We run a laboratory that studies how soldiers and rescue workers can carry heavy equipment on foot. We need one powered lower-body exoskeleton for walking trials: a pair of motor-driven legs, worn from the waist down, that carries the load to the floor.

1. Payload: 50 kg, made up of two 25 kg packs. Each pack can be screwed on by its plate (four M8 on a 100 mm square, centre of mass 100 mm from the plate) or hung from 25 mm straps.
2. Wearer: hip joint 840 mm and knee 410 mm above the underside of his own shoes. A colleague's thighs and shins are each 15 to 20 mm longer.
3. Travel: hip 80° forward and 10° back, knee 105°, ankle 15° each way.
4. Speed: hip 130°/s, knee 200°/s, ankle 180°/s.
5. It follows the wearer without hand controls. On one foot with the full load, he mustn't have to prop it up.
6. The wearer and an operator can each stop it. After a stop or power failure it holds the full load on one leg, with the thigh up to 20° forward, and a helper can then straighten it.
7. Power: 2,300 W at 48 V. Our floor supply gives 60 A peak, and trials stay within 5 m of it. Sessions last an hour.
8. Mass without payload: at most 55 kg.
9. Width when standing: at most 1.1 m, cables included, so that it passes our gate.
10. Place: dry laboratory, level floor, under a gantry with two 25 mm safety slings.
11. Quantity: one a year.
12. Cost: 90,000 euros for parts and machining.
13. Maker: a small machine shop. It has no budget for moulds or patterns and doesn't weld structural aluminium.

# The design

**Where 50 kg can sit**

The load has to stand over the feet, or the joints spend their torque on balance. I measure fore and aft from a fixed line, backward positive. The ankle axis is at 80 mm, the hip axis at 54.5 mm, and the soles' pads run from −90 to 200 mm.

With both packs on the back, their centre is at 330 mm. I estimate the frame at 49 kg with its centre at 86 mm, so the whole stands at (49 × 86 + 50 × 330) / 99 = 209 mm. That is behind the heels, and the machine would fall over backward.

So I carry the load as on a yoke. One pack is screwed to the back of the pelvis. The other hangs from two booms that reach over the shoulders, with their spools 426 mm ahead of the sockets. The packs' common centre is then at 59 mm, about 4.5 mm behind the hip axis. The rear pack goes on last and comes off first.

Each boom is a 25.4 × 2.4 mm tube of 6061, bent twice. If one spool takes the whole 245 N, the socket sees 104 Nm, which is 114 MPa on a section modulus of 913 mm³.

**What the knee needs**

The knee is the worst joint. On one leg, about 92 kg stands above it. With the thigh 20° forward, the hip is 430 × sin 20° = 147 mm behind the knee, which gives 133 Nm. The load's centre lies slightly further back, and I estimate 143 Nm in all, or 186 Nm at 1.3 g. Standing upright takes about 44 Nm there, 18 Nm at the hip and 6 Nm at the ankle.

I choose a size 25 strain-wave gear, rated at 87 Nm with a peak of 217 Nm at 120:1. The motor gives 1.2 Nm rated and 2.64 Nm at its driver's peak of 30 A. Through 120:1 and 70 % efficiency that is 101 and 222 Nm, so the gear sets the limit. At 4,000 rpm the knee and ankle turn at 200°/s. The hip has 160:1 and turns at 150°/s.

All six driven joints share this motor and gear size, and only the knee's brake is stronger. That keeps down the cost of design, spares and set-up.

A motor in line with the joint's axis would be simpler, but motor and cap are at least 99 mm long. On the gear's input side it would reach to 151 mm from the wearer's middle, where his leg is. On the outside, with a 62 mm plug on its end, it would reach 523 mm of the 550 mm allowed, which leaves 27 mm for a 12 mm cable to turn in. So the motor lies along the link and drives the gear through a pair of mitre gears. At the hip it points backward.

The output flange carries an outer cheek. An inner cheek runs on a 25 mm bearing, so each yoke is held on both sides. A 10 mm pin in an arc slot of the inner cheek ends the travel.

**Standing on one foot**

On one leg the payload and back, roughly 66 kg, hang 175 mm inside the stance hip's pivot, and the lifted leg, about 16 kg, hangs 455 mm inside it. Together they ask about 185 Nm sideways. A fourth drive per leg could reach that, but at twice its rated torque on every step, and two more drives would add mass and cost.

I use a urethane buffer of 130 N/mm, 88 mm above the pivot, preloaded by 1.7 mm. At 9.6° of inward swing it is squeezed by 16.4 mm and gives 2.1 kN, or 188 Nm. The wearer sways the frame over his stance foot, and the buffer keeps the pelvis from dropping.

The foot has to allow that sway. A free hinge beside the ankle would lie 110 mm outside the shoe's middle, and 950 N there leaves 105 Nm that nothing balances. So a toe plate and a heel post reach in under the shoe as a stirrup, and the foot rolls about 12 mm pins under its middle. The leg can lean 15° outward and 5° inward.

Hip and foot also turn about upright axes, by ±20° and ±10°, with small springs to centre them. The hip's swivel runs in two 40 × 62 mm ball bearings 58 mm apart. An estimated 305 Nm puts 5.3 kN on each, against a static rating of about 10 kN.

**Following the wearer**

A six-axis force sensor lies under each shoe's tread and another behind the belt. The controller has to move the legs so that these forces stay small; its software isn't in the model yet. The wearer's own weight goes through the foot sensor straight into the sole, not into the legs. If he stands hard on the tread's tip, it lands on acetal pads after 1.4 mm, which spares the sensor.

**Links that grow by 18 mm**

A tube would need welded or clamped ends. I use two 7075 bars per link, bolted to the front and back of the housing below and the fork above. A flute in each bar sits on ribs that take the sideways moment. With 263 Nm on a pair whose section modulus is 2,300 mm³, the bars see 114 MPa. A second dowel hole in the bar and a third thread in the fork make thigh and shank 18 mm longer for the second wearer.

**Making one machine**

For a single machine, a casting pattern or a forging die can't pay for itself. Most of the loaded pieces are milled from solid 7075-T6, and the larger ones are pocketed to save mass. Lightly loaded cases, carriers and boxes are 6061. Shafts are turned, the ring clamps and the belt's back plate are laser-cut, and the back box is folded 5052 sheet. The heel cups are printed in nylon.

**Power, cables and stopping**

An hour at 2,300 W is 2.3 kWh. At roughly 150 Wh/kg a battery would add 15 kg and bring the frame to about 64 kg, so it runs on a tether.

The driver boards sit in a box on the booms. Three 12 mm cables a leg leave the box's sides, hang behind the hips and run outside the links. Each has a plug keyed for its joint.

Either stop button opens the contactor and the line that feeds the gate drivers and brakes. Spring-applied brakes then hold the joints: 1.3 Nm give 156 Nm at the ankle and 208 Nm at the hip, and 1.8 Nm give 216 Nm at the knee. A thumb screw through each motor cap lets a brake slip, so a helper can straighten a leg without power once the slings carry the load.

**Order of assembly**

Each drive is built as a unit. A leg goes together from the foot up: foot, ankle, knee, shank bars, hip, thigh bars, then the swivel, arm and rocker. The finished leg is pinned to the pelvis from the front. Buffers, booms, back box and belt follow. For service, the box's cover comes off with six screws.

**Check against the brief**

1. Payload 50 kg: the drives carry it by calculation, with one pack in front and one behind. Walking with it is to be tested. All of it on the back isn't allowed.
2. Wearer's size: met. Hip and knee axes are 842 and 413 mm above the tread, and each link can be set 18 mm longer.
3. Travel: met. Hip 90° forward and 15° back, knee 120°, ankle 20° each way.
4. Speed: met at hip and ankle up to the motors' rated torque, with 150 and 200°/s against 130 and 180°/s. The knee's 200°/s there has no margin: with the voltage lost in the 7.4 m of cable, which is still to be worked out, it reaches that speed only at somewhat less torque. Above the rated torque all three turn more slowly. Lightly loaded, the knee reaches 250°/s.
5. Following: to be tested, once the controller has its software. Balance on one foot: missed sideways, where the foot rolls freely. With the centre about 1 m up, 1° of error puts 99 × 9.81 × 1 × sin 1° = 17 Nm on the wearer. Each roll hinge needs a spring-applied brake that grips while its foot stands alone. Up to the sole's inner edge, 65 mm from the hinge, it has to hold 99 × 9.81 × 0.065 = 63 Nm, which takes a gear; its fit has to be worked out and the balance tested.
6. Stopping: to be tested. The knee's brake holds 1.8 × 120 = 216 Nm, which stays within the gear's peak. That exceeds the static 149 Nm with the links set long by 45 %, before the gears' friction, which helps. A stop in mid-step at 1.3 g asks 186 Nm, or 1.3 × 149 = 194 Nm with the links set long. The other joints' brake would hold only 156 Nm here, and depend on that friction. The stronger one is 6 mm longer, and the link spacer stands 3 mm above its cap. A helper can straighten the leg only once the slings carry the load, and that depends on whether the gantry of point 10 can lift.
7. Power: 2,300 W is 48 A, within the supply's 60 A. Six motors at rated output would ask more than 3 kW, so the draw in a real gait is to be tested, as is the motors' heating over an hour. The 5 m of reach is met with an extension: the tether is only about 2.4 m long, so 5 m more, with the same connectors, come with the machine. Of these 7.4 m, 1.2 m hang down from the back box, and about 6 m are left along the floor. The operator's stop button has a lead of its own, about 2.3 m long, which gets 5 m more as well, so that he can stay at the supply.
8. Mass: the budget is 43 kg and my piece-by-piece estimate is 49 kg. Both meet 55 kg, but the brakes of point 5 and the brackets of point 10 have yet to fit into the 6 kg left, and it is still to be weighed.
9. Width: met, about 950 mm over the cable loops.
10. Gantry: not yet met, though the pelvis has two M10 eye bolts. Lashing straps aren't made for lifting, so each eye has a 25 mm webbing sling rated for 500 kg. These slings can't be drawn tight: the gantry has to lift the frame off a bent leg, and the laboratory has to say whether it can. Hung empty, the frame leans forward. Loaded it does too, wearer and all, for its centre is at 72 mm and the eyes are at 214 mm. They must move forward over that centre, on brackets that reach over his shoulders, for from lower down the slings would run into his arms. The brackets are still to be worked out.
11. Quantity and maker: met. No moulds, patterns or welds.
12. Cost: not costed. The bought parts and the machining have to be priced against the 90,000 euros before anything is ordered. One drive type, three driven axes a leg and no tooling serve it.

Some weak spots remain. The shoes stay 340 mm apart, centre to centre, so the gait is wide. Beyond 5° of sway the unloaded foot tips on its inner rail. With the full load on one leg, a thigh much beyond 30° forward is more than the knee can lift, so the controller has to halt the standing knee at about 20°, where 1.3 g asks at most 194 of its 217 Nm. At full inward lean and twist, the toe strap brushes the ankle's inner cheek, so the twist's stop slot must be shortened until it clears. With the links set long, I estimate 216 MPa at the corner of the shank bar's flute, still to be tested. Its fatigue life there must be worked out before release, and the bar made thicker if that falls short. The hip bearings' static rating isn't proved for a stumble: that load needs a calculation, and larger bearings if it comes to more than about 10 kN on each. The stop circuit has no safety relay, and needs one that checks both its lines before each start; its wiring and its place are still to be worked out.

**Not yet fit to be worn**

The brakes of point 5, the brackets of point 10, the relay, the twist's shorter stop slot and the controller's software aren't in the model that follows. All of them hold up its release, and so do the calculations still owed on the shank bars' fatigue life and the hip bearings' load in a stumble. The two 5 m extensions aren't in it either, and have to be ordered with the bought parts.

design.py (build123d, millimetres) builds the pieces and their assembly, and ends with product, the parts list, where each made piece names the folder of its shop programs. Its other words: bodies: what moves as one, the first standing still; joins: how the copies of a body hold; joints: a tree, each at 0 in the pose drawn; stops: copies that meet at the end of a range; couples: gears, screws, belts and cables; springs: their two ends; cables: drawn only; order: each copy with the way it comes from, and how far; show: about six seconds of the product at work; carries: the load of its use; yearly: how many are made in a year; spec: the ratings, loads, sizes and flows of such a product; drives: what moves each axis; tools: tool points with their payload; balances: it walks, flies, swims or balances. Part 1 of 4:

FILE: design.py
"""Powered lower-body exoskeleton for heavy loads: two legs of seven axes, a pelvis, two shoulder booms and a back box."""

import math
from types import SimpleNamespace

from build123d import *


X, Y, Z = Vector(1, 0, 0), Vector(0, 1, 0), Vector(0, 0, 1)  # to the wearer's left, backward, up
ON_FLOOR = (Align.CENTER, Align.CENTER, Align.MIN)

# ---------------------------------------------------------------- Skeleton
LEG_X = 280
ANKLE_Y, ANKLE_Z = 80, 130  # beside the wearer's instep, so that the load stands near the legs
SHANK = 355
THIGH = 430
SHANK_LEAN = 9  # forward
THIGH_LEAN = -4
HIP_RANGE = (-15, 90)  # flexion from upright
KNEE_RANGE = (0, 120)
ANKLE_RANGE = 20
ROLL_RANGE = (-5, 15)  # the leg's lean, outward; inward the ankle stops short of the shoe, and the unloaded foot tips on its inner rail
TWIST_RANGE = 10
SWIVEL_RANGE = 20
SPREAD_RANGE = (-15, 25)

# ---------------------------------------------------------------- Fits and fasteners
# Screws are class 12.9, button and countersunk heads 10.9; those without a lock nut go in with medium threadlocker.
# Dowels are hardened, m6; they are pressed into a hole that is reamed under size, and the other piece's hole is reamed over size.
PLAY = 0.04  # off spigots and ribs
PRESS, LIGHT_PRESS = 0.05, 0.03  # on pressed pins and bushes, and on the small roll pins
RUN = 0.08  # off running pins; a bush closes by half of it when it is pressed in
LEAD = 0.5  # lead-in chamfers
BEARINGS = {"688": (8, 16, 5), "6900": (10, 22, 6), "6201": (12, 32, 10), "6905": (25, 42, 9), "6908": (40, 62, 12)}
SEAT = {size: outside + 0.02 for size, (_, outside, _) in BEARINGS.items()}  # G7: the outer rings slide in by hand
SHIM = (16, 22, 0.5)  # behind each 6900, picked for 0.02 to 0.05 of end play and bonded into the seat
PITCH = {3: 0.5, 4: 0.7, 5: 0.8, 6: 1, 8: 1.25, 10: 1.5, 12: 1.5, 16: 1.5, 20: 1.5}
CLEARANCE = {3: 3.4, 4: 4.5, 5: 5.5, 6: 6.6, 8: 9}
COUNTERBORE = {3: 6, 4: 8, 5: 9.5, 6: 11, 8: 14}
DOWEL, DOWEL_DEPTH, DOWEL_SLIP = 5, 8, 5.03
DOWEL_OVER, TIGHT = 0.01, {5: 4.98, 6: 5.98, 8: 7.97, 10: 9.97}
STOP_PIN, STOP_DEPTH = 8, 14
SLOT_PLAY = 0.3  # each side of a stop pin
ANCHOR, ANCHOR_LONG, ANCHOR_NECK, ANCHOR_GROOVE = 6, 25, 3, 1.8  # grooved pin DIN 1469; a spring's hook lies in the neck, so far from the tip

# ---------------------------------------------------------------- Drive: x along the joint's axis, outward; z toward the motor
BARREL = 96
INNER_FACE, OUTER_FACE = -30, 26
NECK_WIDE, NECK_THICK = 60, 44
NECK, KNEE_NECK = 128, 168  # from the axis to the motor
NECK_FLANGE = 16
MOTOR, MOTOR_LONG = 58, 66
CAP, CAP_FLANGE, CAP_SHOULDER = 52, 6, 21.5
CAP_RIDGE, CAP_HIGH, CAP_BORE = 34, 33, 49  # the ridge holds the encoder, between the fork's prongs
BOX_WIDE, BOX_THICK, BOX_SPAN = 30, 34, (16, MOTOR_LONG)  # terminal box on the motor
BOX_WALL, BOX_EAR = 4, 4
LOOP_PLUG_Z, TRUNK_PLUG_X = 34, 46
ELBOW_Y, ELBOW_DROP = 22.5, 28
EARTH_X, EARTH_SEAT = -6, (7, 0.5)  # the bonding lead's screw, on the barrels of knee and ankle
TRUNK_THREAD, LOOP_THREAD, ELBOW_THREAD, SENSOR_THREAD = 20, 16, 12, 8
# Strain-wave unit of size 25, with its standard faces
GEAR = SimpleNamespace(size=25, flange=107, body=86, cup=63, face=72, pilot=67, circle=96, screws=10, carrier=74,
                       output_pilot=20, output_circle=42, output_screw=8, output_depth=12, grams=(560, 400, 140))
GEAR_FLANGE_FACE, HOUSING_FLANGE, OUTPUT_SCREWS = OUTER_FACE + 10, 15, 8
# Torques are the unit's ratings; the motor's 1.2 and 2.64 Nm give 101 and 222 Nm through 120:1 and gears of 70 %, and its brake holds 156 Nm
# and the gears' friction, the knee's 216 Nm. With the 50 kg, standing on one leg asks 18 Nm of its hip, 44 of its knee and 6 of its ankle;
# at the start of a 20 degree stride the knee has 143 Nm, or 186 at 1.3 g.
# stop: the angle of the stop pin, in the middle of the range
DRIVES = {"hip": SimpleNamespace(neck=NECK, ratio=160, rated=87, peak=229, speed=150, stop=90 - sum(HIP_RANGE) / 2),
          "knee": SimpleNamespace(neck=KNEE_NECK, ratio=120, rated=87, peak=217, speed=250, stop=sum(KNEE_RANGE) / 2),
          "ankle": SimpleNamespace(neck=NECK, ratio=120, rated=87, peak=217, speed=200, stop=90)}
MITRE_MODULE, MITRE_TEETH, MITRE_FACE = 1.25, 20, 6
MITRE_FRONT, MITRE_PIN, MITRE_BACK = 9, 19, 24  # from the cone's apex
CARRIER_FACE, CARRIER_POCKET = 15, 5
O_RING, GLAND = 1.5, 2.1  # the cord is squeezed by 18 %
INPUT_END, KEY_X, SHAFT_CAP = 41, 33, 3
FRONT_BEARING_Z, REAR_BEARING_Z = 39, 59  # from the axis, and from the motor's foot
STATOR, STACK, END_TURNS = 54, (8, 54), 4
SHAFT_BAR, INPUT_BAR = 14.3, 12.7  # 9/16 and 1/2 inch bright bar
WAIST, WAIST_RAMP, WAIST_COLLAR = 9, 6, 4  # of the motor shaft, between its front bearing and the rotor
LEAD_NOTCH_X, LEAD_NOTCH_Z, LEAD_NOTCH_WIDE = 18, 55, 14
BRAKE, BRAKE_HIGH, BRAKE_PILOT, BRAKE_SEAT, BRAKE_KEY = 46, 17, 19, MOTOR_LONG + 2, 9
KNEE_BRAKE_HIGH = 23  # of 1.8 Nm: a stop in mid-step asks up to 194 Nm of the knee
# Each brake's hand release is a thumb screw that stands out of the cap. Two turns in, its cone lifts the armature little by little,
# and a helper can move the joint without power; a nylon patch keeps it where it is set
RELEASE, RELEASE_ANGLE, RELEASE_Z, RELEASE_SPAN, RELEASE_KNOB = 4, 40, 11, (17, 44), (12, 8)
RELEASE_WAY = X.rotate(Axis.Z, RELEASE_ANGLE)
ENCODER, ENCODER_HIGH, ENCODER_SEAT = 28, 8, BRAKE_SEAT + BRAKE_HIGH
STOP_RADIUS, DRIVE_STOP, DRIVE_STOP_SLOT = 39.5, 10, 7.5  # at peak torque the pin bears on its slot's end with 100 MPa
RING = (47, 62)  # magnetic ring of the joint encoder
READ_HEAD = (32, 22, 46)  # wide, from and to
TIE_SPOTS = [(sx * 23.5, sy * 23.5) for sx in (1, -1) for sy in (1, -1)]
BOX_SPOTS = [(y, sum(BOX_SPAN) / 2) for y in (18.5, -18.5)]
BRAKE_CIRCLE, ENCODER_SPOTS = 38, [(0, 10.5), (0, -10.5)]
READ_HEAD_SPOTS = [(10, 39), (-10, 39)]

# ---------------------------------------------------------------- Yokes and links
CHEEK, INNER_CHEEK = 10, 11
CHEEK_GAP = 1
CHEEK_FACE = INNER_FACE - CHEEK_GAP
OUTER_CHEEK = 76
CHEEK_SINK, OUTPUT_SINK = 6.5, 5
BRIDGE_WIDE, BRIDGE_THICK, BRIDGE_Z = 48, 14, -63
HEAD_WIDE, HEAD_LONG = 88, 16  # the bridge's driven end, whose four screws hold 240 Nm by friction
PRONG_WIDE, PRONG_THICK, PRONG_END, PRONG_FLARE, ROOT_FILLET = 28, 8, -138, -74.5, 6.5
LINK_STEP, PRONG_DOWEL = 18, -120  # the dowel stays in the fork: the bar's second hole and the third thread lengthen the link by a step
PRONG_SCREWS = [PRONG_DOWEL + k * LINK_STEP / 2 for k in (3, 1, -1)]
BAR_WIDE, BAR_PAD, BAR_THICK = 26, 34, 11  # on one leg, 263 Nm sideways stress a pair to 115 MPa
FLUTE, FLUTE_DEEP, BAR_GAP = 14, 5, 0.2  # each bar sits with its flute on ribs of fork and housing, which take that moment
RIB_TOP, RIB_SPAN, RIB_LONG = NECK_WIDE / 2 + BAR_GAP + FLUTE_DEEP, (60, 92), 18
BAR_START, BAR_END = 58, -81  # from the lower and the upper axis
THIGH_BAR_END = BAR_END + LINK_STEP  # set long, the thigh bar still covers the rib of the hip's fork
BAR_SCREW, BAR_DOWEL = 68, 84
SPACER_Z, SPACER_THICK, CABLE_SEAT = 282, 12, (76, 26)
THIGH_PADS = [(BAR_START, 104), (144, 170), (244, 290)]
SHANK_PADS = [(BAR_START, 128)]
FORK_SCREWS, FORK_DOWELS = [(y, BRIDGE_Z) for y in (7, -7)], [(y, BRIDGE_Z) for y in (18.5, -18.5)]
HEAD_SCREWS, HEAD_DOWELS = [(y, BRIDGE_Z) for y in (37, 24, -24, -37)], [(y, BRIDGE_Z) for y in (12, -12)]

# ---------------------------------------------------------------- Foot: about the upright axis under the shoe
FOOT_X, FOOT_Y = 170, 55
POST_X, ANKLE_BACK = LEG_X - FOOT_X, ANKLE_Y - FOOT_Y
PAD_THICK, PAD_LONG, PAD_END = 4, 75, 145
SOLE_SPAN, SOLE_TOP, SOLE_BEVEL, RAIL, RAIL_FREE = (-65, 150), 18, 5, 72, 48
SOLE_LONG = 2 * (PAD_END + SOLE_BEVEL)
# A tapered rib runs from the hub to each rail's end: its place there, and its width at the hub. Frame, load and wearer on one pair of pads,
# 1750 N, stress the ribs to 135 MPa
SOLE_RIBS, SOLE_RIB_TIP, SOLE_BOSS = ((-35, 27), (118, 30)), 4, 66
SOLE_FLOOR, SOLE_RIM, POCKET_CORNER = 2, 2.5, 5
SOLE_PILOT, SOLE_SINK = 26, 8
TRAY_SPAN, TRAY_LONG, TRAY_Z = (-58, 135), 252, (21, 50)  # the sole's ends bend up by 2 mm under it
TRAY_KEEL = (90, 2)  # under the ring's shoulder
TRAY_WALL, TRAY_RIB, TRAY_FLOOR, TRAY_LEDGE, TRAY_PAD, TRAY_BOSS = 2.5, 4, 2, 6, 8, (22, 20)
TRAY_RELIEF = (130, 12)  # long and deep, in the outer wall: room for the ankle's barrel when the leg leans out
# Toe plate and heel post reach in under the shoe and make a stirrup with the gimbal. The foot rolls in it about an axis under the shoe's middle,
# so the frame balances over a foot where its wearer does. The ankle's peak torque stresses them to 145 MPa
ROLL_Z, ROLL_PIN, ROLL_BUSH, ROLL_FLANGE, ROLL_SEAT = 33, 12, 16, 22, 12
POST_WIDE, POST_THICK, POST_OVER, POST_GAP, POST_BLEND = 50, 10, 30, 2, 42
POST_FACE = TRAY_LONG / 2 + POST_GAP
TOE_BAR_TOP, TOE_BAR_END = 51, 42  # under the shoe, and at the inner end
HEEL_WINDOW, HEEL_WINDOW_Z = (24, 40), 80
ROLL_CAP, ROLL_CAP_THICK, ROLL_CAP_SHANK, ROLL_CAP_SEAT = 24, 5, 14, 5
GIMBAL_THICK, GIMBAL_HIGH, GIMBAL_GROOVE = 15, BRIDGE_WIDE, 3  # the post sits in the bar's groove
GIMBAL_FACE, HEEL_DOWEL_X = POST_FACE + GIMBAL_GROOVE, -16
GIMBAL_Y = GIMBAL_FACE - GIMBAL_THICK / 2
GIMBAL_SCREWS, GIMBAL_DOWELS = ([(way * GIMBAL_Y - ANKLE_BACK, z) for way in (1, -1) for z, _ in spots] for spots in (FORK_SCREWS, FORK_DOWELS))
ROLL_SPRING_Y = GIMBAL_FACE - GIMBAL_THICK + DOWEL_DEPTH - ANCHOR_LONG + ANCHOR_NECK
ROLL_ANCHORS = ((POST_X + 16, ROLL_SPRING_Y, ANKLE_Z), (POST_X, ROLL_SPRING_Y, ROLL_Z))  # the spring's hooks, on the gimbal and in the tray
TURN_RING, TURN_RING_Z, TURN_SHOULDERS = (50, 80), (22, 35), (57, 73)  # crossed-roller ring
RING_CLAMP, RING_CLAMP_THICK, RING_CLAMP_CIRCLE, NIP = 99, 3.04, 89, 0.05  # both rings stand proud of their seats by the nip
TWIST_RADIUS, TWIST_ANCHOR_X, TWIST_ANCHOR_LONG, TWIST_PIN_LONG = 60, 125, 20, 35  # the stop pin is the spring's other anchor
TWIST_SPRING_Z = TRAY_Z[0] + TWIST_ANCHOR_LONG - ANCHOR_NECK
SENSOR_HIGH, SENSOR_CIRCLE, SENSOR_Z = 20, 38, 39
BACK_SENSOR = SimpleNamespace(d=70, face=62, circle=50, screw=5, turn=0)
FOOT_SENSOR = SimpleNamespace(d=80, face=76, circle=62, screw=6, turn=45)
TREAD_WIDE, TREAD_LONG, TREAD_THICK, TREAD_CORNER = 110, 280, 9, 48  # 960 N on its tip stress it to 125 MPa, and put 130 Nm on the sensor
TREAD_Z, TREAD_SKIN, TREAD_EDGE = SENSOR_Z + SENSOR_HIGH, 2.5, 5  # over its pockets; at its ends, and where the instep strap goes round
TREAD_STEP, TREAD_POCKET = 98, [(22, 44), (44, 44), (44, 95), (9, 95)]  # and its three mirror images
GLIDE, GLIDE_Y, GLIDE_SINK, GLIDE_GAP = 16, 116, 5, 1.4  # the tread lands on these pads before the sensor has its 200 Nm
STRAP_WIDE, STRAP_THICK, STRAP_SPAN, STRAP_BENDS, STRAP_SLOT = 25, 1.5, 106, (3, 30), (36.5, 41.5)
TOE_STRAP = SimpleNamespace(y=-62, high=62, tail=20)  # heights above the tread
INSTEP_STRAP = SimpleNamespace(y=0, high=105, tail=50)  # 135 ahead of the heel, which it holds down
CUP_SPOTS = [(48, 104), (-48, 104), (0, 135)]

# ---------------------------------------------------------------- Hip: heights from the flexion axis
SADDLE_Z = (56, 74)
SADDLE_SEAT, SADDLE_POST, SADDLE_FILLET = NECK_WIDE / 2 + 12, (52, 72), 20
SADDLE_SPOTS = [(x, y) for x in (13, -13) for y in (sum(SADDLE_POST) / 2, NECK - NECK_FLANGE / 2)]
DISC, DISC_THICK, COLLAR_THICK = 72, 7, 8
DISC_PILOT, DISC_CIRCLE, DISC_SCREWS, DISC_SINK = 36, 59, 8, 5.5
SWIVEL_Z = (90, 160)  # the arm's head; on one leg, 305 Nm put 5.3 kN on each of its two bearings, which are good for 10
SWIVEL_SHOULDER, SWIVEL_HOLLOW, SWIVEL_HOLLOW_DEEP, SWIVEL_CAP = 46, 30, 74, (60, 4.5)
SWIVEL_STOP_Y, SWIVEL_ANCHOR_Y, SWIVEL_SPRING_Z = 42, 106.1, 82  # the stop pin is the spring's other anchor
ARM_Z, ARM_WIDE, ARM_HIGH, ARM_LONG = 96, 44, 54, 126
ARM_AXIS = ARM_Z + ARM_HIGH / 2
ARM_BORE, ARM_WAIST = 36, (54, 98)  # a closed section, bored from the rear
ARM_SCREWS, ARM_DOWEL = [(x, z) for x in (14.5, -14.5) for z in (19.5, -19.5)], 22.5
BUTTON_Y, BUTTON, BUTTON_SPOTS = 76, (44, 40, 28), [(17, 15), (-17, -15)]  # the wearer's stop button
MUSHROOM, GUARD, GUARD_HIGH = (29, 18), (39, 34), 21  # its guard collar lets a finger in, but no forearm
FLANGE = 1.5  # of the hip bushes: the gap between faces
HIP_PIN, HIP_PIN_HEAD, HIP_HEAD_THICK, HIP_BUSH, HIP_BUSH_LONG = 25, 34, 4, 28, 15
HIP_PIN_HOLLOW, END_PLAY = 16, 0.2
SPREAD_X, SPREAD_HUB, SPREAD_STOP_X = 175, 132, 45
ROCKER_THICK, ROCKER_BOSS = 16, (42, 6)
# On one leg the payload and the other leg put 188 Nm on the hip. A urethane spring holds that at 9.6 degrees of adduction, and the frame balances
# with the leg leaning 10.8 degrees: the pelvis is then over the shoe, and nearly level. The spring's preload carries a lifted leg upright
BUFFER, BUFFER_LONG, BUFFER_SQUEEZE, BUFFER_Y, BUFFER_Z = 40, 80, 1.7, -7.5, 88  # it has room to bulge in front of the pelvis
BUFFER_PEG, BRACKET_THICK, BRACKET_THREAD = (14, 48), 11, 13
BRACKET_SPOTS = [(8, BUFFER_Z + z) for z in (9, -9)]  # from the pelvis's front
# Extension springs with a hook at each end, fitted last. The small ones lie along a radius and pull their joint to its middle with 80 N;
# the roll spring carries the lifted foot level
SMALL_SPRING = dict(wire=1.8, outer=12, active_coils=19, free_length=57, fitted_length=72)
ROLL_SPRING = dict(wire=1, outer=12, active_coils=44, free_length=66, fitted_length=103.5)

# ---------------------------------------------------------------- Pelvis and back: heights from the abduction axes
PELVIS_THICK, PELVIS_TOP, HORN_TOP, HORN_X = 32, 62, 132, 147
HORN_WINDOW_X, HORN_WINDOW_Z = (182, 216), (68, 126)
# The load is carried as on a yoke: half on the back and half slung from the booms' two spools, so that its centre stands over the hips
# and the middle of the soles. The load cells weigh the front half. The rear one is put on last and taken off first
PAYLOAD, PAYLOAD_SQUARE, PAYLOAD_BEHIND = 50, 100, 100  # kg; four M8, and the centre of the rear half behind them
EYE_X = 225
BOOM_X, BOOM, BOOM_WALL, BOOM_RADIUS = 165, 25.4, 2.4, 110
BOOM_FOOT, BOOM_BOLTS = 76, (14, 32)  # across the socket, where bending doesn't stress the tube
BOOM_RUNS, BOOM_BENDS = (430, 120, 110), (62, 28)
HEAD_BLOCK, HEAD_SOCKET, HEAD_REACH, HEAD_DISC, HEAD_CHEEK, HEAD_BOLT = 40, 35, 100, 76, 8, 18
CELL, CELL_THICK, CELL_CIRCLE = 44, 14, 34
SPOOL, SPOOL_FLANGE, SPOOL_LONG = 40, 64, 40
SPOOL_HOLLOW, SPOOL_SINK = 30, 29
COLLAR, COLLAR_LONG = 40, 16
BELT_SIZE, BELT_WIDE, BELT_THICK, BELT_BEND, BELT_TAIL = (330, 256), 38, 3, 105, 60  # the tail lies round so many degrees of the bend
BACK_PLATE, BACK_PLATE_THICK, BELT_SCREW_X = (160, 122), 4.76, 45
BELT_STUD, BELT_STUD_HEAD = 13, (24, 2.2)
BACK_PAD = (150, 36, 10)
BUCKLE_BAR, BUCKLE_BITE, TAIL_GAP = 0.3, 0.3, 0.5  # the bar lies off the buckle's middle by that share of the band's width
CHASSIS_Z, CHASSIS_WIDE, CHASSIS_HIGH, CHASSIS_DEEP, CHASSIS_THICK, CHASSIS_BEND = 146, 390, 305, 71, 1.52, 2
COVER_THICK, COVER_BEND, COVER_PLAY, PILLAR, PILLAR_THREAD = 0.91, 1.5, 0.5, 70, 12
CLAMP_Z, CLAMP_SCREWS, CLAMP_SIZE, CLAMP_GAP = (20, 292), 19, (48, 30, 12), 0.2
PILLAR_SPOTS = [(way * x, z) for way in (1, -1) for x, z in ((120, 18), (120, 292), (57.5, 190))]
BOARD, BOARD_THICK, BOARD_HOLES, STANDOFF = (100, 70), 1.6, (90, 60), 10
DRIVER_BOARD, DRIVER_X, DRIVER_Z = (100, 78), 115, {"hip": 85, "knee": 165, "ankle": 245}
DISTRIBUTOR_AT, COMPUTER_AT, CONTACTOR_AT, INERTIAL_AT, RESISTOR_AT = (0, 165), (0, 255), (28, 80), (-30, 80), (-62, 24)
UNIT_SCREWS, RESISTOR_SCREWS = 24, 44  # each side of contactor and inertial unit, and of the braking resistor
# The sockets are in the box's sides, so that the cables hang clear of the load
SOCKET_Y, TRUNK_Z, TETHER_Z, STOP_Z = 40, {"hip": 145, "knee": 200, "ankle": 255}, 52, 100
GROMMET_SPOTS = [(85, 292), (-85, 292), (0, 25)]
VENT, VENT_PITCH, VENT_COUNT, VENT_ROWS = (50, 5), 18, 19, (55, 152, 250)
POWER_PLUG_TOP, MOTOR_PLUG_TOP, SIGNAL_PLUG_TOP = 12, 29, 6.5  # above a board's underside
DRIVER_PLUGS = {"supply": (-44, 14), "motor": (41, 8), "bus": (-44, -12), "encoders": (10, -30)}
LEAD_LOOP, LEAD_TOP, LEAD_RISE = 26, 65, 4  # a motor lead's loop under the cover: its radius, its height, and its rise in a quarter turn
DISTRIBUTOR_INLETS, DISTRIBUTOR_OUTLETS = [(-9, -26), (9, -26)], [(x, y) for x in (42, -42) for y in (-17, 0, 17)]
RESISTOR_OUTLET, STOP_OUTLET, WATCH_OUTLET = (30, -30), (-34, -30), (-33, -23)  # on the distributor
COMPUTER_TOP, CONTACTOR_HIGH, INERTIAL_HIGH, RESISTOR_HIGH = STANDOFF + BOARD_THICK + 14, 40, 16, 16
TRUNK, TETHER, CELL_LEAD = 12, 28, 4  # cables
CABLE, THIN_CABLE, SIGNAL = "#3a3e48 rubber", "light grey rubber", "grey rubber"
VOLTS, SUPPLY_AMPS, PEAK_AMPS = 48, 60, 30  # the peak of one motor, 2.64 Nm for 2 s
BRAKE_WATTS, RESISTOR_OHMS, RUN_AMPS = 9, 2.2, 1.5
SLING_WIDE, SLING_THICK = 25, 2
LEFT_SLING = [(0, 40), (20, 180), (22, 245), (-36, 495), (-62, 605), (-176, 945)]
RIGHT_SLING = [(0, 40), (-6, 180), (-3, 390), (8, 510), (19, 620), (52, 955)]


# ================================================================ Modelling helpers
def facing(spot, out):
    """A place on a face whose outward normal is out."""
    return Plane(origin=spot, z_dir=out).location


def circle(diameter, count, start=0):
    return [(diameter / 2 * math.cos(a), diameter / 2 * math.sin(a)) for a in (math.radians(start + 360 * k / count) for k in range(count))]


def on_x(x, spots):
    return [(x, y, z) for y, z in spots]


def on_y(y, spots):
    return [(x, y, z) for x, z in spots]


def on_z(z, spots):
    return [(x, y, z) for x, y in spots]


def rectangle(size, centre=(0, 0)):
    return [(centre[0] + sx * size[0] / 2, centre[1] + sy * size[1] / 2) for sx in (1, -1) for sy in (1, -1)]


def across_y(y):
    """A sketch plane at y, with x and z as its axes; its normal is -y."""
    return Plane.XZ.offset(-y)


def section(points):
    """Half a section through a round piece, from (diameter, z) points."""
    points = [p for k, p in enumerate(points) if p != points[k - 1]]
    return Face(Wire.make_polygon([(d / 2, 0, z) for d, z in points]))


def turned(start, outside, inside=(), lead=LEAD):
    """Half a section from z = start, through (diameter, up to z) steps outside and inside, with a lead-in on each free edge."""
    def chain(steps):
        starts = [start] + [z for _, z in steps]
        points = [[d, at] for (d, z), z0 in zip(steps, starts) for at in (z0, z)]
        for end, begin in zip(points[1::2], points[2::2]):
            if lead and abs(end[0] - begin[0]) < 1:  # a slight step is a short taper
                min(end, begin)[1] += 1 if begin < end else -1
        return points

    corners = [Vector(d / 2, z) for d, z in chain(outside) + chain(inside or [(0, outside[-1][1])])[::-1]]
    points = []
    for before, here, after in zip(corners[-1:] + corners, corners, corners[1:] + corners[:1]):
        a, b = before - here, after - here
        if lead and here.X > 0 and b.cross(a).Z > 0 and min(a.length, b.length) > 2.4 * lead:
            points += [here + a.normalized() * lead, here + b.normalized() * lead]
        else:
            points.append(here)
    return section([(2 * p.X, p.Y) for p in points])


def sink(spots, out, wall):
    """Cuts a round hole at each spot; wall lists (diameter, depth) from the mouth down."""
    cutter = Solid.revolve(section([(0, 0)] + [(d, -z) for d, z in wall] + [(0, -wall[-1][1])]), 360, Axis.Z)
    with Locations(*[facing(spot, out) for spot in spots]):
        add(cutter, mode=Mode.SUBTRACT)


def point_of(d, depth):
    """The end of a blind hole, as a 140 degree drill leaves it."""
    return [(d, depth), (0, depth + d / 2 * math.tan(math.radians(20)))]


def bored(spots, out, *steps, lead=LEAD):
    """A stepped bore: (diameter, down to depth) for each step."""
    starts = [0] + [z for _, z in steps]
    wall = [point for (d, z), z0 in zip(steps, starts) for point in ((d, z0), (d, z))]
    sink(spots, out, [(steps[0][0] + 2 * lead, 0), (steps[0][0], lead)] + wall[1:])


def drilled(spots, out, d, depth):
    bored(spots, out, (d, depth), lead=0)


def counterbored(spots, out, m, sunk, depth):
    bored(spots, out, (COUNTERBORE[m], sunk), (CLEARANCE[m], depth), lead=0)


def countersunk(spots, out, m, depth):
    bored(spots, out, (CLEARANCE[m], depth), lead=(2.24 * m - CLEARANCE[m]) / 2)


def tapped(spots, out, m, depth):
    """A blind thread, with its tap drill two pitches deeper."""
    core = round(m - PITCH[m], 1)
    sink(spots, out, [(m, 0), (m, depth), (core, depth)] + point_of(core, depth + 2 * PITCH[m]))


def reamed(spots, out, d=TIGHT[DOWEL], depth=DOWEL_DEPTH):
    """A blind dowel hole."""
    core = round(d - 0.2, 1)
    sink(spots, out, [(d, 0), (d, depth), (core, depth)] + point_of(core, depth + 1))


def slip_holes(spots, out, depth):
    """For dowels that come from the side of out."""
    bored(spots, out, (DOWEL_SLIP, depth))


def spigot(spot, out, d, high, lead=LEAD):
    with Locations(facing(spot, out)):
        add(Solid.revolve(section([(0, 0), (d, 0), (d, high - lead), (d - 2 * lead, high), (0, high)]), 360, Axis.Z))


def stop_slot(radius, pin, first, last):
    """In a sketch: the slot in which a pin on that radius travels from one angle to the other."""
    slack = math.degrees(SLOT_PLAY / radius)
    SlotArc(Edge.make_circle(radius, start_angle=first + slack, end_angle=last - slack), pin + 2 * SLOT_PLAY)


def chamfered_square(side, corner):
    """In a sketch: the motor's outline."""
    a, b = side / 2, side / 2 - corner
    Polygon((a, -b), (a, b), (b, a), (-b, a), (-a, b), (-a, -b), (-b, -a), (b, -a), align=None)


def tangent(radius, point, side):
    """Where a line from point touches a circle about the origin."""
    angle = math.atan2(point[1], point[0]) + side * math.acos(radius / math.hypot(*point))
    return radius * math.cos(angle), radius * math.sin(angle)


def corners_at(sketch, test):
    return [v for v in sketch.vertices() if test(v.X, v.Y)]


# ================================================================ Drive
def bar_spots(neck):
    return [(0, BAR_SCREW), (0, neck - NECK_FLANGE / 2)]


def from_below(radius, angle):
    return radius * math.sin(math.radians(angle)), -radius * math.cos(math.radians(angle))


def gear_spots(turn=0):
    """The screws of a gear unit's flange, which straddle the motor shaft."""
    return circle(GEAR.circle, GEAR.screws, turn + 90 + 180 / GEAR.screws)


def neck_outline(diameter, neck):
    with BuildSketch(mode=Mode.PRIVATE) as outline:
        Circle(diameter / 2)
        Rectangle(NECK_WIDE, neck, align=(Align.CENTER, Align.MIN))
        fillet(corners_at(outline, lambda y, z: 1 < z < diameter / 2), 10)
    return outline.sketch_local


def housing_of(joint):
    neck, stop = DRIVES[joint].neck, DRIVES[joint].stop
    side, top = NECK_THICK / 2, neck + 3
    with BuildPart() as housing:
        for diameter, start in ((BARREL, INNER_FACE), (GEAR.flange, OUTER_FACE - HOUSING_FLANGE)):
            with BuildSketch(Plane.YZ.offset(start)):
                Circle(diameter / 2)
            extrude(amount=OUTER_FACE - start)
            extrude(Plane.YZ.offset(side) * neck_outline(diameter, neck), side - max(start, -side), dir=-X)
        with BuildSketch(Plane.XY.offset(neck)):
            chamfered_square(NECK_WIDE, 6)
        extrude(amount=-NECK_FLANGE)
        spigot((0, 0, neck), Z, STATOR - PLAY, top - neck)
        # Journal and shoulder of the inner cheek's 6905
        with BuildSketch(Plane.YZ.offset(INNER_FACE)):
            Circle(14)
        extrude(amount=-CHEEK_GAP)
        spigot((CHEEK_FACE, 0, 0), -X, *BEARINGS["6905"][::2])
        # Bed of the read head, and a pocket behind the inner cheek
        with BuildSketch(Plane.YZ.offset(INNER_FACE)):
            with Locations((0, READ_HEAD[1] + 20)):
                RectangleRounded(READ_HEAD[0] + 1, 41, 7)
            SlotArc(Edge.make_circle(24, start_angle=160, end_angle=380), 14)
        extrude(amount=-side - INNER_FACE, mode=Mode.SUBTRACT)
        # Flutes in the neck's sides, and slots round the gear chamber that spare the stop pin's two seats
        low, high = SADDLE_POST[1] - 2 if joint == "hip" else BAR_START, neck - ELBOW_DROP - 8
        for way in (1, -1):
            with BuildSketch(Plane.YZ.offset(way * side)):
                with Locations((21.5, (low + high) / 2), (-21.5, (low + high) / 2)):
                    RectangleRounded(12, high - low, 5)
            extrude(amount=-way * 15, mode=Mode.SUBTRACT)
        with BuildSketch(Plane.YZ.offset(INNER_FACE)):
            upper = 20 + (stop if joint == "hip" else max(stop, 85))  # and the bonding screw's
            for first, last in ((-144, -upper), (20 - stop, stop - 20), (upper, 144)):
                SlotArc(Edge.make_circle(41, start_angle=270 + first, end_angle=270 + last), 10.5)
        extrude(amount=38, mode=Mode.SUBTRACT)
        # Carrier seat, gear chamber, hub recess, seat of the 688 and its relief
        bored([(OUTER_FACE, 0, 0)], X, (GEAR.carrier, OUTER_FACE - CARRIER_FACE), (68, 44), (28, OUTER_FACE + MITRE_BACK))
        bored([(-MITRE_BACK, 0, 0)], X, (SEAT["688"], 5), (13, 6.5))
        # Shaft tunnel, which guides the 6201 down to its shoulder
        mouth = top if joint == "hip" else neck - 13
        bored([(0, 0, mouth)], Z, (SEAT["6201"], mouth - FRONT_BEARING_Z), (28, mouth - 25))
        tapped(on_x(OUTER_FACE, gear_spots()), X, 5, 11)
        tapped(on_z(neck, TIE_SPOTS), Z, 4, 10)
        tapped(on_x(-side, READ_HEAD_SPOTS), -X, 3, 6)
        reamed(on_x(INNER_FACE, [from_below(STOP_RADIUS, a) for a in (stop, -stop)]), -X, TIGHT[DRIVE_STOP], STOP_DEPTH)
        for way in (1, -1):
            if joint == "hip":
                tapped(on_y(way * NECK_WIDE / 2, SADDLE_SPOTS), way * Y, 6, 10)
                reamed([(0, way * NECK_WIDE / 2, BAR_DOWEL)], way * Y)
            else:
                with BuildSketch(across_y(way * NECK_WIDE / 2)):
                    for first, last in (RIB_SPAN, (neck - RIB_LONG, neck)):
                        with Locations((0, (first + last) / 2)):
                            RectangleRounded(FLUTE - PLAY, last - first, 2)
                extrude(amount=RIB_TOP - NECK_WIDE / 2, dir=way * Y)
                lower, upper = on_y(way * RIB_TOP, bar_spots(neck))
                tapped([lower], way * Y, 6, 12)
                drilled([upper], way * Y, 6, 15)
                reamed([(0, way * RIB_TOP, BAR_DOWEL)], way * Y)
                drilled([(EARTH_X, way * BARREL / 2, 0)], way * Y, *EARTH_SEAT)
                tapped([(EARTH_X, way * (BARREL / 2 - EARTH_SEAT[1]), 0)], way * Y, 3, 7)
            # Thread of the elbow, and the way of the read head's lead
            bored([(side, way * ELBOW_Y, neck - ELBOW_DROP)], X, (ELBOW_THREAD, 8), (ELBOW_THREAD - PITCH[ELBOW_THREAD], NECK_THICK), lead=0)
        if mouth < top:
            drilled([(0, 0, top)], Z, 44, top - mouth)
    return housing.part


def make_hip_housing():
    return housing_of("hip")


def make_knee_housing():
    return housing_of("knee")


def make_ankle_housing():
    return housing_of("ankle")


def make_motor_case():
    shoulder = BEARINGS["6900"][2] + SHIM[2]
    with BuildPart() as case:
        with BuildSketch():
            chamfered_square(MOTOR, 5)
        extrude(amount=MOTOR_LONG)
        spigot((0, 0, MOTOR_LONG), Z, CAP_BORE - 0.2, BRAKE_SEAT - MOTOR_LONG, lead=0.3)
        # Stator seat, room for its end turns, seat of the 6900, pilot of the brake
        bored([(0, 0, 0)], -Z, (STATOR, STACK[1]), (STATOR - 3, REAR_BEARING_Z))
        bored([(0, 0, REAR_BEARING_Z)], -Z, (SEAT["6900"], shoulder), (BRAKE_PILOT, BRAKE_SEAT - REAR_BEARING_Z))
        with BuildSketch(Plane.XY.offset(LEAD_NOTCH_Z)):  # the leads are laid into this notch, plugs and all
            with Locations((LEAD_NOTCH_X, 0)):
                RectangleRounded(MOTOR / 2, LEAD_NOTCH_WIDE, 3.5, align=(Align.MIN, Align.CENTER))
        extrude(amount=BRAKE_SEAT - LEAD_NOTCH_Z, mode=Mode.SUBTRACT)
        drilled(on_z(MOTOR_LONG, TIE_SPOTS), Z, CLEARANCE[4], MOTOR_LONG)
        drilled(on_z(BRAKE_SEAT, circle(BRAKE_CIRCLE, 3, 60)), Z, 3, BRAKE_SEAT - REAR_BEARING_Z)
        tapped(on_x(MOTOR / 2, BOX_SPOTS), X, 3, 5.5)
    return case.part


def release_at(radius, seat=0):
    """A point on the axis of a brake's release screw."""
    return RELEASE_WAY * radius + Z * (seat + RELEASE_Z)


def make_motor_cap(cross_drilled=True, brake_high=BRAKE_HIGH):
    wall, extra = CAP - CAP_BORE, brake_high - BRAKE_HIGH
    with BuildPart() as cap:
        with BuildSketch():
            chamfered_square(MOTOR, 5)
        extrude(amount=CAP_FLANGE)
        with BuildSketch():
            Circle(CAP / 2)
        extrude(amount=CAP_SHOULDER + extra)
        for inset, high, mode in ((0, CAP_HIGH + extra, Mode.ADD), (wall, CAP_HIGH + extra - 2, Mode.SUBTRACT)):
            with BuildSketch():
                SlotOverall(CAP - 2 - inset, CAP_RIDGE - inset)
            extrude(amount=high, mode=mode)
        bored([(0, 0, 0)], -Z, (CAP_BORE, CAP_SHOULDER + extra - 2))  # room for the brake
        drilled(on_z(CAP_FLANGE, TIE_SPOTS), Z, CLEARANCE[4], CAP_FLANGE)
        if cross_drilled:  # for the release screw
            drilled([release_at(CAP / 2, BRAKE_SEAT - MOTOR_LONG)], RELEASE_WAY, CLEARANCE[RELEASE], wall)
    return cap.part


def make_knee_motor_cap():
    return make_motor_cap(brake_high=KNEE_BRAKE_HIGH)


def make_terminal_box():
    low, high = BOX_SPAN
    back = Plane.YZ.offset(MOTOR / 2).shift_origin((MOTOR / 2, 0, (low + high) / 2))
    with BuildPart() as box:
        with BuildSketch(back) as foot:
            RectangleRounded(BOX_WIDE, high - low, 3)
            ear = [(BOX_WIDE / 2, -12), (BOX_SPOTS[0][0] + 4, -4), (BOX_SPOTS[0][0] + 4, 4), (BOX_WIDE / 2, 12)]
            Polygon(*ear, *[(-y, -z) for y, z in ear], align=None)
            fillet(corners_at(foot, lambda y, z: abs(z) < 13), 5)
        extrude(amount=BOX_EAR)
        with BuildSketch(back):
            RectangleRounded(BOX_WIDE, high - low, 3)
        extrude(amount=BOX_THICK)
        with BuildSketch(back):  # room for the plugs of stator, brake and encoders
            RectangleRounded(BOX_WIDE - 4, high - low - 2 * BOX_WALL - 2, 5)
        extrude(amount=BOX_THICK - BOX_WALL, mode=Mode.SUBTRACT)
        drilled([(MOTOR / 2 + BOX_THICK, 0, LOOP_PLUG_Z)], X, LOOP_THREAD, BOX_WALL)
        drilled([(TRUNK_PLUG_X, 0, high)], Z, TRUNK_THREAD, BOX_WALL + 3)
        drilled([(TRUNK_PLUG_X, 0, low)], -Z, SENSOR_THREAD, BOX_WALL + 1)  # for the foot sensor's plug
        drilled(on_x(MOTOR / 2 + BOX_EAR, BOX_SPOTS), X, CLEARANCE[3], BOX_EAR)
    return box.part


def keyseat(z):
    """DIN 6885, 3 x 1.8, in a 10 mm shaft."""
    with BuildSketch(across_y(5), mode=Mode.PRIVATE) as seat:
        with Locations((0, z)):
            SlotOverall(12, 3, rotation=90)
    extrude(seat.sketch, 1.8, mode=Mode.SUBTRACT)


def waist_of(neck):
    low, high = FRONT_BEARING_Z + BEARINGS["6201"][2] + WAIST_COLLAR, neck + STACK[0] - WAIST_COLLAR
    return [(SHAFT_BAR, low), (WAIST, low + WAIST_RAMP), (WAIST, high - WAIST_RAMP), (SHAFT_BAR, high)]


def make_motor_shaft(neck=NECK, brake_high=BRAKE_HIGH):
    gear_end = [(8 - PLAY / 2, MITRE_BACK), (11.8, FRONT_BEARING_Z - 1), (12, FRONT_BEARING_Z + 10)]
    rotor_end = [(12 - PLAY, neck + REAR_BEARING_Z), (10, neck + REAR_BEARING_Z + 7), (10 - PLAY / 2, neck + BRAKE_SEAT + brake_high - 1),
                 (6 - PLAY, neck + BRAKE_SEAT + brake_high + ENCODER_HIGH)]
    with BuildPart() as shaft:
        revolve(turned(MITRE_FRONT, [*gear_end, (SHAFT_BAR, neck + STACK[0]), *rotor_end]), Axis.Z)
        waist = waist_of(neck)
        revolve(section(waist + [(2 * SHAFT_BAR, z) for _, z in (waist[-1], waist[0])]), Axis.Z, mode=Mode.SUBTRACT)
        drilled([(0, 4, MITRE_PIN)], Y, 3, 8)
        keyseat(neck + BRAKE_SEAT + BRAKE_KEY)
    return shaft.part


def make_knee_shaft():
    return make_motor_shaft(KNEE_NECK, KNEE_BRAKE_HIGH)


def make_input_shaft():
    with BuildPart() as shaft:
        revolve(turned(-MITRE_BACK - 5, [(8, -MITRE_FRONT), (INPUT_BAR, CARRIER_FACE), (10, INPUT_END)]), Axis.Z)
        drilled([(0, 4, -MITRE_PIN)], Y, 3, 8)
        keyseat(KEY_X)
        tapped([(0, 0, INPUT_END)], Z, 4, 10)
    return shaft.part


def make_shaft_cap():
    with BuildPart() as cap:
        revolve(turned(0, [(13.5, SHAFT_CAP)], [(CLEARANCE[4], SHAFT_CAP)], lead=0.3), Axis.Z)
    return cap.part


def carrier_blank():  # the chamfer on its rim presses the O-ring against housing and gear unit
    rim, seat, shoulder, floor, lead = GEAR.carrier - PLAY, SEAT["6900"], CARRIER_FACE + 6 + SHIM[2], OUTER_FACE - 3, 0.3
    outside = [(rim - 2 * lead, CARRIER_FACE), (rim, CARRIER_FACE + lead), (rim, OUTER_FACE - GLAND), (rim - 2 * GLAND, OUTER_FACE)]
    inside = [(GEAR.pilot + 2 * lead, OUTER_FACE), (GEAR.pilot, OUTER_FACE - lead), (GEAR.pilot, floor), (19, floor), (19, shoulder),
              (seat, shoulder), (seat, CARRIER_FACE + lead), (seat + 2 * lead, CARRIER_FACE)]
    with BuildPart() as blank:
        revolve(section(outside + inside), Axis.Z)
    return blank.part


def make_large_carrier():
    with BuildPart() as carrier:
        add(carrier_blank())
        with BuildSketch(Plane.XY.offset(CARRIER_FACE)):
            Circle(GEAR.carrier / 2 - 4)
            Circle(15, mode=Mode.SUBTRACT)
        extrude(amount=CARRIER_POCKET, mode=Mode.SUBTRACT)
    return carrier.part


# ================================================================ Yokes and links
def cheek_outline(diameter, *ends):
    """A disc that runs out to each end, a list of corners."""
    with BuildSketch(mode=Mode.PRIVATE) as outline:
        Circle(diameter / 2)
        for corners in ends:
            Polygon((0, 0), tangent(diameter / 2, corners[0], -1), *corners, tangent(diameter / 2, corners[-1], 1), align=None)
        fillet(corners_at(outline, lambda y, z: math.hypot(y, z) > diameter / 2 + 1), 4)
    return outline.sketch_local


BRIDGE_TOP, BRIDGE_UNDER = BRIDGE_Z + BRIDGE_THICK / 2, BRIDGE_Z - BRIDGE_THICK / 2
BRIDGE_END = [(-BRIDGE_WIDE / 2, BRIDGE_UNDER), (BRIDGE_WIDE / 2, BRIDGE_UNDER)]
HEAD_END = [(-HEAD_WIDE / 2, BRIDGE_TOP), (-HEAD_WIDE / 2, BRIDGE_UNDER), (HEAD_WIDE / 2, BRIDGE_UNDER), (HEAD_WIDE / 2, BRIDGE_TOP)]
GIMBAL_ENDS = [[(way * GIMBAL_FACE - ANKLE_BACK, way * z) for z in (-GIMBAL_HIGH / 2, GIMBAL_HIGH / 2)] for way in (1, -1)]


def outer_cheek(ends, screws, dowels, *pockets):
    """pockets: the middle and the size of each hollow in its hidden face."""
    face = GEAR.face + CHEEK
    with BuildPart() as cheek:
        extrude(Plane.YZ.offset(GEAR.face) * cheek_outline(OUTER_CHEEK, *ends), CHEEK, dir=X)
        spigot((GEAR.face, 0, 0), -X, GEAR.output_pilot - PLAY, 3)
        with BuildSketch(Plane.YZ.offset(GEAR.face)):
            for spot, size in pockets:
                with Locations(spot):
                    RectangleRounded(*size, 7)
        extrude(amount=CHEEK - 2, mode=Mode.SUBTRACT)
        counterbored(on_x(face, circle(GEAR.output_circle, OUTPUT_SCREWS)), X, GEAR.output_screw, OUTPUT_SINK, CHEEK)
        counterbored(on_x(face, screws), X, 6, CHEEK_SINK, CHEEK)
        slip_holes(on_x(GEAR.face, dowels), -X, CHEEK)
    return cheek.part


def make_outer_cheek():
    return outer_cheek([HEAD_END], HEAD_SCREWS, HEAD_DOWELS, ((0, -44), (62, 20)))


def make_outer_ankle_cheek():
    return outer_cheek(GIMBAL_ENDS, GIMBAL_SCREWS, GIMBAL_DOWELS, ((-87, 0), (102, 38)), ((62, 0), (52, 40)))


def inner_cheek(ends, screws, dowels, middle, travel, *pockets):
    """The stop slot lies about the angle middle, and ends the joint's travel."""
    first, last, wide = middle - travel / 2, middle + travel / 2, BEARINGS["6905"][2]
    with BuildPart() as cheek:
        extrude(Plane.YZ.offset(CHEEK_FACE) * cheek_outline(BARREL, *ends), INNER_CHEEK, dir=-X)
        bored([(CHEEK_FACE, 0, 0)], X, (SEAT["6905"], wide), (37, wide + 0.5))
        with BuildSketch(Plane.YZ.offset(CHEEK_FACE)):  # bed of the magnetic ring
            Circle(RING[1] / 2)
            Circle(RING[0] / 2 - 0.5, mode=Mode.SUBTRACT)
        extrude(amount=-2, mode=Mode.SUBTRACT)
        with BuildSketch(Plane.YZ.offset(CHEEK_FACE)):
            stop_slot(STOP_RADIUS, DRIVE_STOP, first, last)
        extrude(amount=-DRIVE_STOP_SLOT, mode=Mode.SUBTRACT)
        with BuildSketch(Plane.YZ.offset(CHEEK_FACE)):  # lightening
            SlotArc(Edge.make_circle(STOP_RADIUS, start_angle=last + 30, end_angle=first + 330), 12)
            for spot, size in pockets:
                with Locations(spot):
                    RectangleRounded(*size, 7)
        extrude(amount=2 - INNER_CHEEK, mode=Mode.SUBTRACT)
        counterbored(on_x(CHEEK_FACE - INNER_CHEEK, screws), -X, 6, INNER_CHEEK - CHEEK + CHEEK_SINK, INNER_CHEEK)
        slip_holes(on_x(CHEEK_FACE, dowels), X, INNER_CHEEK)
    return cheek.part


def make_inner_cheek():
    return inner_cheek([BRIDGE_END], FORK_SCREWS, FORK_DOWELS, 270, KNEE_RANGE[1] - KNEE_RANGE[0])

def make_inner_hip_cheek():
    return inner_cheek([BRIDGE_END], FORK_SCREWS, FORK_DOWELS, 270, HIP_RANGE[1] - HIP_RANGE[0])


def make_inner_ankle_cheek():
    return inner_cheek(GIMBAL_ENDS, GIMBAL_SCREWS, GIMBAL_DOWELS, 0, 2 * ANKLE_RANGE, ((-93, 0), (88, 42)), ((69, 0), (38, 42)))


def make_fork():
    out, half = NECK_WIDE / 2, BRIDGE_WIDE / 2
    with BuildPart() as fork:
        for wide, start in ((BRIDGE_WIDE, CHEEK_FACE), (HEAD_WIDE, GEAR.face - HEAD_LONG)):
            with BuildSketch(Plane.YZ.offset(start)):
                with Locations((0, BRIDGE_Z)):
                    Rectangle(wide, BRIDGE_THICK)
            extrude(amount=GEAR.face - start)
        for reach, wide in ((out, PRONG_WIDE), (RIB_TOP, FLUTE - PLAY)):
            with BuildSketch(Plane.YZ) as prongs:
                edge = [(reach, PRONG_END), (reach, PRONG_FLARE + half - reach), (half, PRONG_FLARE), (half, BRIDGE_Z)]
                Polygon(*edge, *[(-y, z) for y, z in edge[::-1]], align=None)
                fillet(corners_at(prongs, lambda y, z: abs(z - PRONG_FLARE) < 0.1), 10)
                with Locations((0, PRONG_END)):
                    RectangleRounded(NECK_WIDE - 2 * PRONG_THICK, 2 * (BAR_END - PRONG_END), 12, mode=Mode.SUBTRACT)
            extrude(amount=wide / 2, both=True)
        with BuildSketch(Plane.XZ) as root:
            for wide, high in ((PRONG_WIDE, ROOT_FILLET + 2), (PRONG_WIDE + 2 * ROOT_FILLET + 2, 1)):
                with Locations((0, BRIDGE_UNDER + 1)):
                    Rectangle(wide, high, align=(Align.CENTER, Align.MAX))
            fillet(corners_at(root, lambda x, z: abs(x) < PRONG_WIDE / 2 + 0.1 and z > BRIDGE_UNDER - 0.1), ROOT_FILLET)
        extrude(amount=half, both=True)
        for x, way, screws, dowels in ((GEAR.face, X, HEAD_SCREWS, HEAD_DOWELS), (CHEEK_FACE, -X, FORK_SCREWS, FORK_DOWELS)):
            tapped(on_x(x, screws), way, 6, 12)
            reamed(on_x(x, dowels), way)
        for way in (1, -1):
            drilled([(0, way * RIB_TOP, z) for z in PRONG_SCREWS], way * Y, 6, RIB_TOP)
            reamed([(0, way * RIB_TOP, PRONG_DOWEL)], way * Y)
    return fork.part


def link_bar(length, top, neck, pads, extra=()):
    end, ramp = length + top, BAR_PAD - BAR_WIDE
    edge = []
    for low, high in pads:
        edge += [(BAR_WIDE / 2, low - ramp)] if low > BAR_START else []
        edge += [(BAR_PAD / 2, low), (BAR_PAD / 2, high), (BAR_WIDE / 2, high + ramp)]
    edge += [(BAR_WIDE / 2, end)]
    with BuildPart() as bar:
        with BuildSketch(across_y(BAR_THICK)) as outline:
            Polygon(*edge, *[(-x, z) for x, z in edge[::-1]], align=None)
            fillet(corners_at(outline, lambda x, z: BAR_START < z < end), 14)
            fillet(corners_at(outline, lambda x, z: not BAR_START + 0.1 < z < end - 0.1), 3)
        extrude(amount=BAR_THICK)
        with BuildSketch(across_y(FLUTE_DEEP)):
            Rectangle(FLUTE, length, align=(Align.CENTER, Align.MIN))
        extrude(amount=FLUTE_DEEP, mode=Mode.SUBTRACT)
        drilled(on_y(BAR_THICK, bar_spots(neck) + [(0, length + z) for z in PRONG_SCREWS[:2]] + list(extra)), Y, CLEARANCE[6], BAR_THICK)
        slip_holes(on_y(FLUTE_DEEP, [(0, z) for z in (BAR_DOWEL, length + PRONG_DOWEL, length + PRONG_DOWEL + LINK_STEP)]), -Y, BAR_THICK)
    return bar.part


def make_thigh_bar():
    return link_bar(THIGH, THIGH_BAR_END, KNEE_NECK, THIGH_PADS, [(0, SPACER_Z)])


def make_shank_bar():
    return link_bar(SHANK, BAR_END, NECK, SHANK_PADS)


def make_link_spacer():
    """It stands in the flutes of the two thigh bars."""
    (x, y), wide = CABLE_SEAT, FLUTE - 2 * SLOT_PLAY
    with BuildPart() as spacer:
        with BuildSketch() as outline:
            Rectangle(wide, 2 * RIB_TOP)
            Polygon((0, y - 10), (x + 10, y - 10), (x + 10, y + 6), (x - 10, y + 6), (x - 18, y - 2), (0, y - 2), align=None)
            fillet(corners_at(outline, lambda u, v: 0 < u < x - 12 and abs(v) < y), 4)
            with Locations((x, y)):  # the ankle's cable snaps into this seat
                Circle(6.25, mode=Mode.SUBTRACT)
            with Locations((x, y + 6)):
                Rectangle(11, 12, mode=Mode.SUBTRACT)
        extrude(amount=SPACER_THICK / 2, both=True)
        for way in (1, -1):
            tapped([(0, way * RIB_TOP, 0)], way * Y, 6, 12)
    return spacer.part


def make_gimbal_bar(sprung=False):
    """About the ankle's axis, as the rear bar. The groove takes the post's moment; the dowels at each end pass the ankle's torque."""
    face, floor = GIMBAL_FACE - ANKLE_BACK, POST_FACE - ANKLE_BACK
    with BuildPart() as bar:
        with BuildSketch(Plane.YZ.offset(CHEEK_FACE)):
            with Locations((GIMBAL_Y - ANKLE_BACK, 0)):
                Rectangle(GIMBAL_THICK, GIMBAL_HIGH)
        extrude(amount=GEAR.face - CHEEK_FACE)
        with BuildSketch(across_y(face)):
            Rectangle(POST_WIDE, GIMBAL_HIGH)
        extrude(amount=GIMBAL_GROOVE, mode=Mode.SUBTRACT)
        for x, way in ((GEAR.face, X), (CHEEK_FACE, -X)):
            tapped(on_x(x, GIMBAL_SCREWS[:2]), way, 6, 12)
            reamed(on_x(x, GIMBAL_DOWELS[:2]), way)
        if sprung:  # the heel post's thread and dowel, and the seat of the roll spring's anchor
            drilled([(0, floor, 0)], Y, 8, GIMBAL_THICK)
            reamed([(HEEL_DOWEL_X, floor, 0)], Y)
            reamed([(ROLL_ANCHORS[0][0] - POST_X, face - GIMBAL_THICK, 0)], -Y, TIGHT[ANCHOR])
        else:  # the roll cap's seat
            bored([(0, floor, 0)], Y, (ROLL_CAP_SHANK, ROLL_CAP_SEAT), (CLEARANCE[8], GIMBAL_THICK))
    return bar.part


def make_sprung_gimbal_bar():
    return make_gimbal_bar(sprung=True)


# ================================================================ Foot
def rocker_edge(x, lean):
    """The point at x of a post's lower edge, which lies flat on the sole when the leg leans so far."""
    angle = math.radians(lean)
    return x, ROLL_Z + x * math.tan(angle) - (ROLL_Z - SOLE_TOP) / math.cos(angle)


def post_blank():
    """An arm of the stirrup; either face goes to the front. The two slopes of its lower edge are the roll's stops"""
    near, far, inner = POST_X - (POST_WIDE - PLAY) / 2, POST_X + (POST_WIDE - PLAY) / 2, TRAY_SPAN[0]
    inward, outward = ROLL_RANGE
    lower = [rocker_edge(inner, inward), rocker_edge(inner / 2, inward), (0, TRAY_Z[0]), rocker_edge(near / 4, outward), rocker_edge(far, outward)]
    upper = [(far, ANKLE_Z + POST_OVER), (near, ANKLE_Z + POST_OVER), (near, TOE_BAR_TOP), (0, TOE_BAR_TOP), (inner, TOE_BAR_END)]
    with BuildPart() as post:
        with BuildSketch(Plane.XZ) as outline:
            Polygon(*lower, *upper, align=None)
            fillet(corners_at(outline, lambda x, z: 0 < x <= near + 0.1 and TOE_BAR_TOP - 0.1 < z < ANKLE_Z), POST_BLEND)
            fillet(corners_at(outline, lambda x, z: z > ANKLE_Z or (x < inner + 0.1 and z > ROLL_Z)), 6)
        extrude(amount=POST_THICK / 2, both=True)
        for way in (1, -1):
            bored([(0, way * POST_THICK / 2, ROLL_Z)], way * Y, (ROLL_PIN, POST_THICK / 2))
    return post.part


def make_toe_plate():
    with BuildPart() as plate:
        add(post_blank())
        for way in (1, -1):
            bored([(POST_X, way * POST_THICK / 2, ANKLE_Z)], way * Y, (ROLL_CAP_SHANK, POST_THICK / 2))
    return plate.part


def make_heel_post():
    with BuildPart() as post:
        add(post_blank())
        with BuildSketch(Plane.XZ):
            with Locations((POST_X, HEEL_WINDOW_Z)):
                RectangleRounded(*HEEL_WINDOW, 10)
        extrude(amount=POST_THICK / 2, both=True, mode=Mode.SUBTRACT)
        for x, d in ((0, CLEARANCE[8]), (HEEL_DOWEL_X, DOWEL_SLIP)):
            drilled([(POST_X + x, POST_THICK / 2, ANKLE_Z)], Y, d, POST_THICK)
    return post.part


def make_roll_bush():
    long = ROLL_SEAT - 1
    with BuildPart() as bush:
        revolve(turned(END_PLAY - POST_GAP, [(ROLL_FLANGE, 0), (ROLL_BUSH + PRESS, long)], [(ROLL_PIN, long)], lead=0.3), Axis.Z)
    return bush.part


def make_roll_pin():  # pressed into its post, flush with the outer face
    with BuildPart() as pin:
        revolve(turned(0, [(ROLL_PIN + LIGHT_PRESS, POST_THICK), (ROLL_PIN - RUN, POST_THICK + POST_GAP + ROLL_SEAT - 1)]), Axis.Z)
    return pin.part


def make_roll_cap():
    """Its shank locates the post on the gimbal bar; a screw from behind draws its head on to the post."""
    tip = 0.5 - POST_THICK - ROLL_CAP_SEAT
    with BuildPart() as cap:
        revolve(turned(tip, [(ROLL_CAP_SHANK - PLAY, 0), (ROLL_CAP, ROLL_CAP_THICK)]), Axis.Z)
        tapped([(0, 0, tip)], -Z, 8, 12)
    return cap.part


def rounded(corners, radius):
    """In a sketch: a polygon with round corners."""
    face = Face(Wire.make_polygon(corners))
    add(face.fillet_2d(radius, face.vertices()))


def rib(start, end, thick):
    """In a sketch of pockets: leaves a rib standing."""
    SlotCenterPoint(tuple((a + b) / 2 for a, b in zip(start, end)), end, thick, mode=Mode.SUBTRACT)


def tapered_rib(end, root, tip):
    """The same from the origin, with a width at each end."""
    across = Vector(end).normalized().cross(Z) / 2
    Polygon(across * root, Vector(end) + across * tip, Vector(end) - across * tip, across * -root, align=None, mode=Mode.SUBTRACT)


def round_corners(radius=POCKET_CORNER):
    """In a sketch of pockets: gives every corner the cutter's radius."""
    offset(amount=-radius)
    offset(amount=radius)
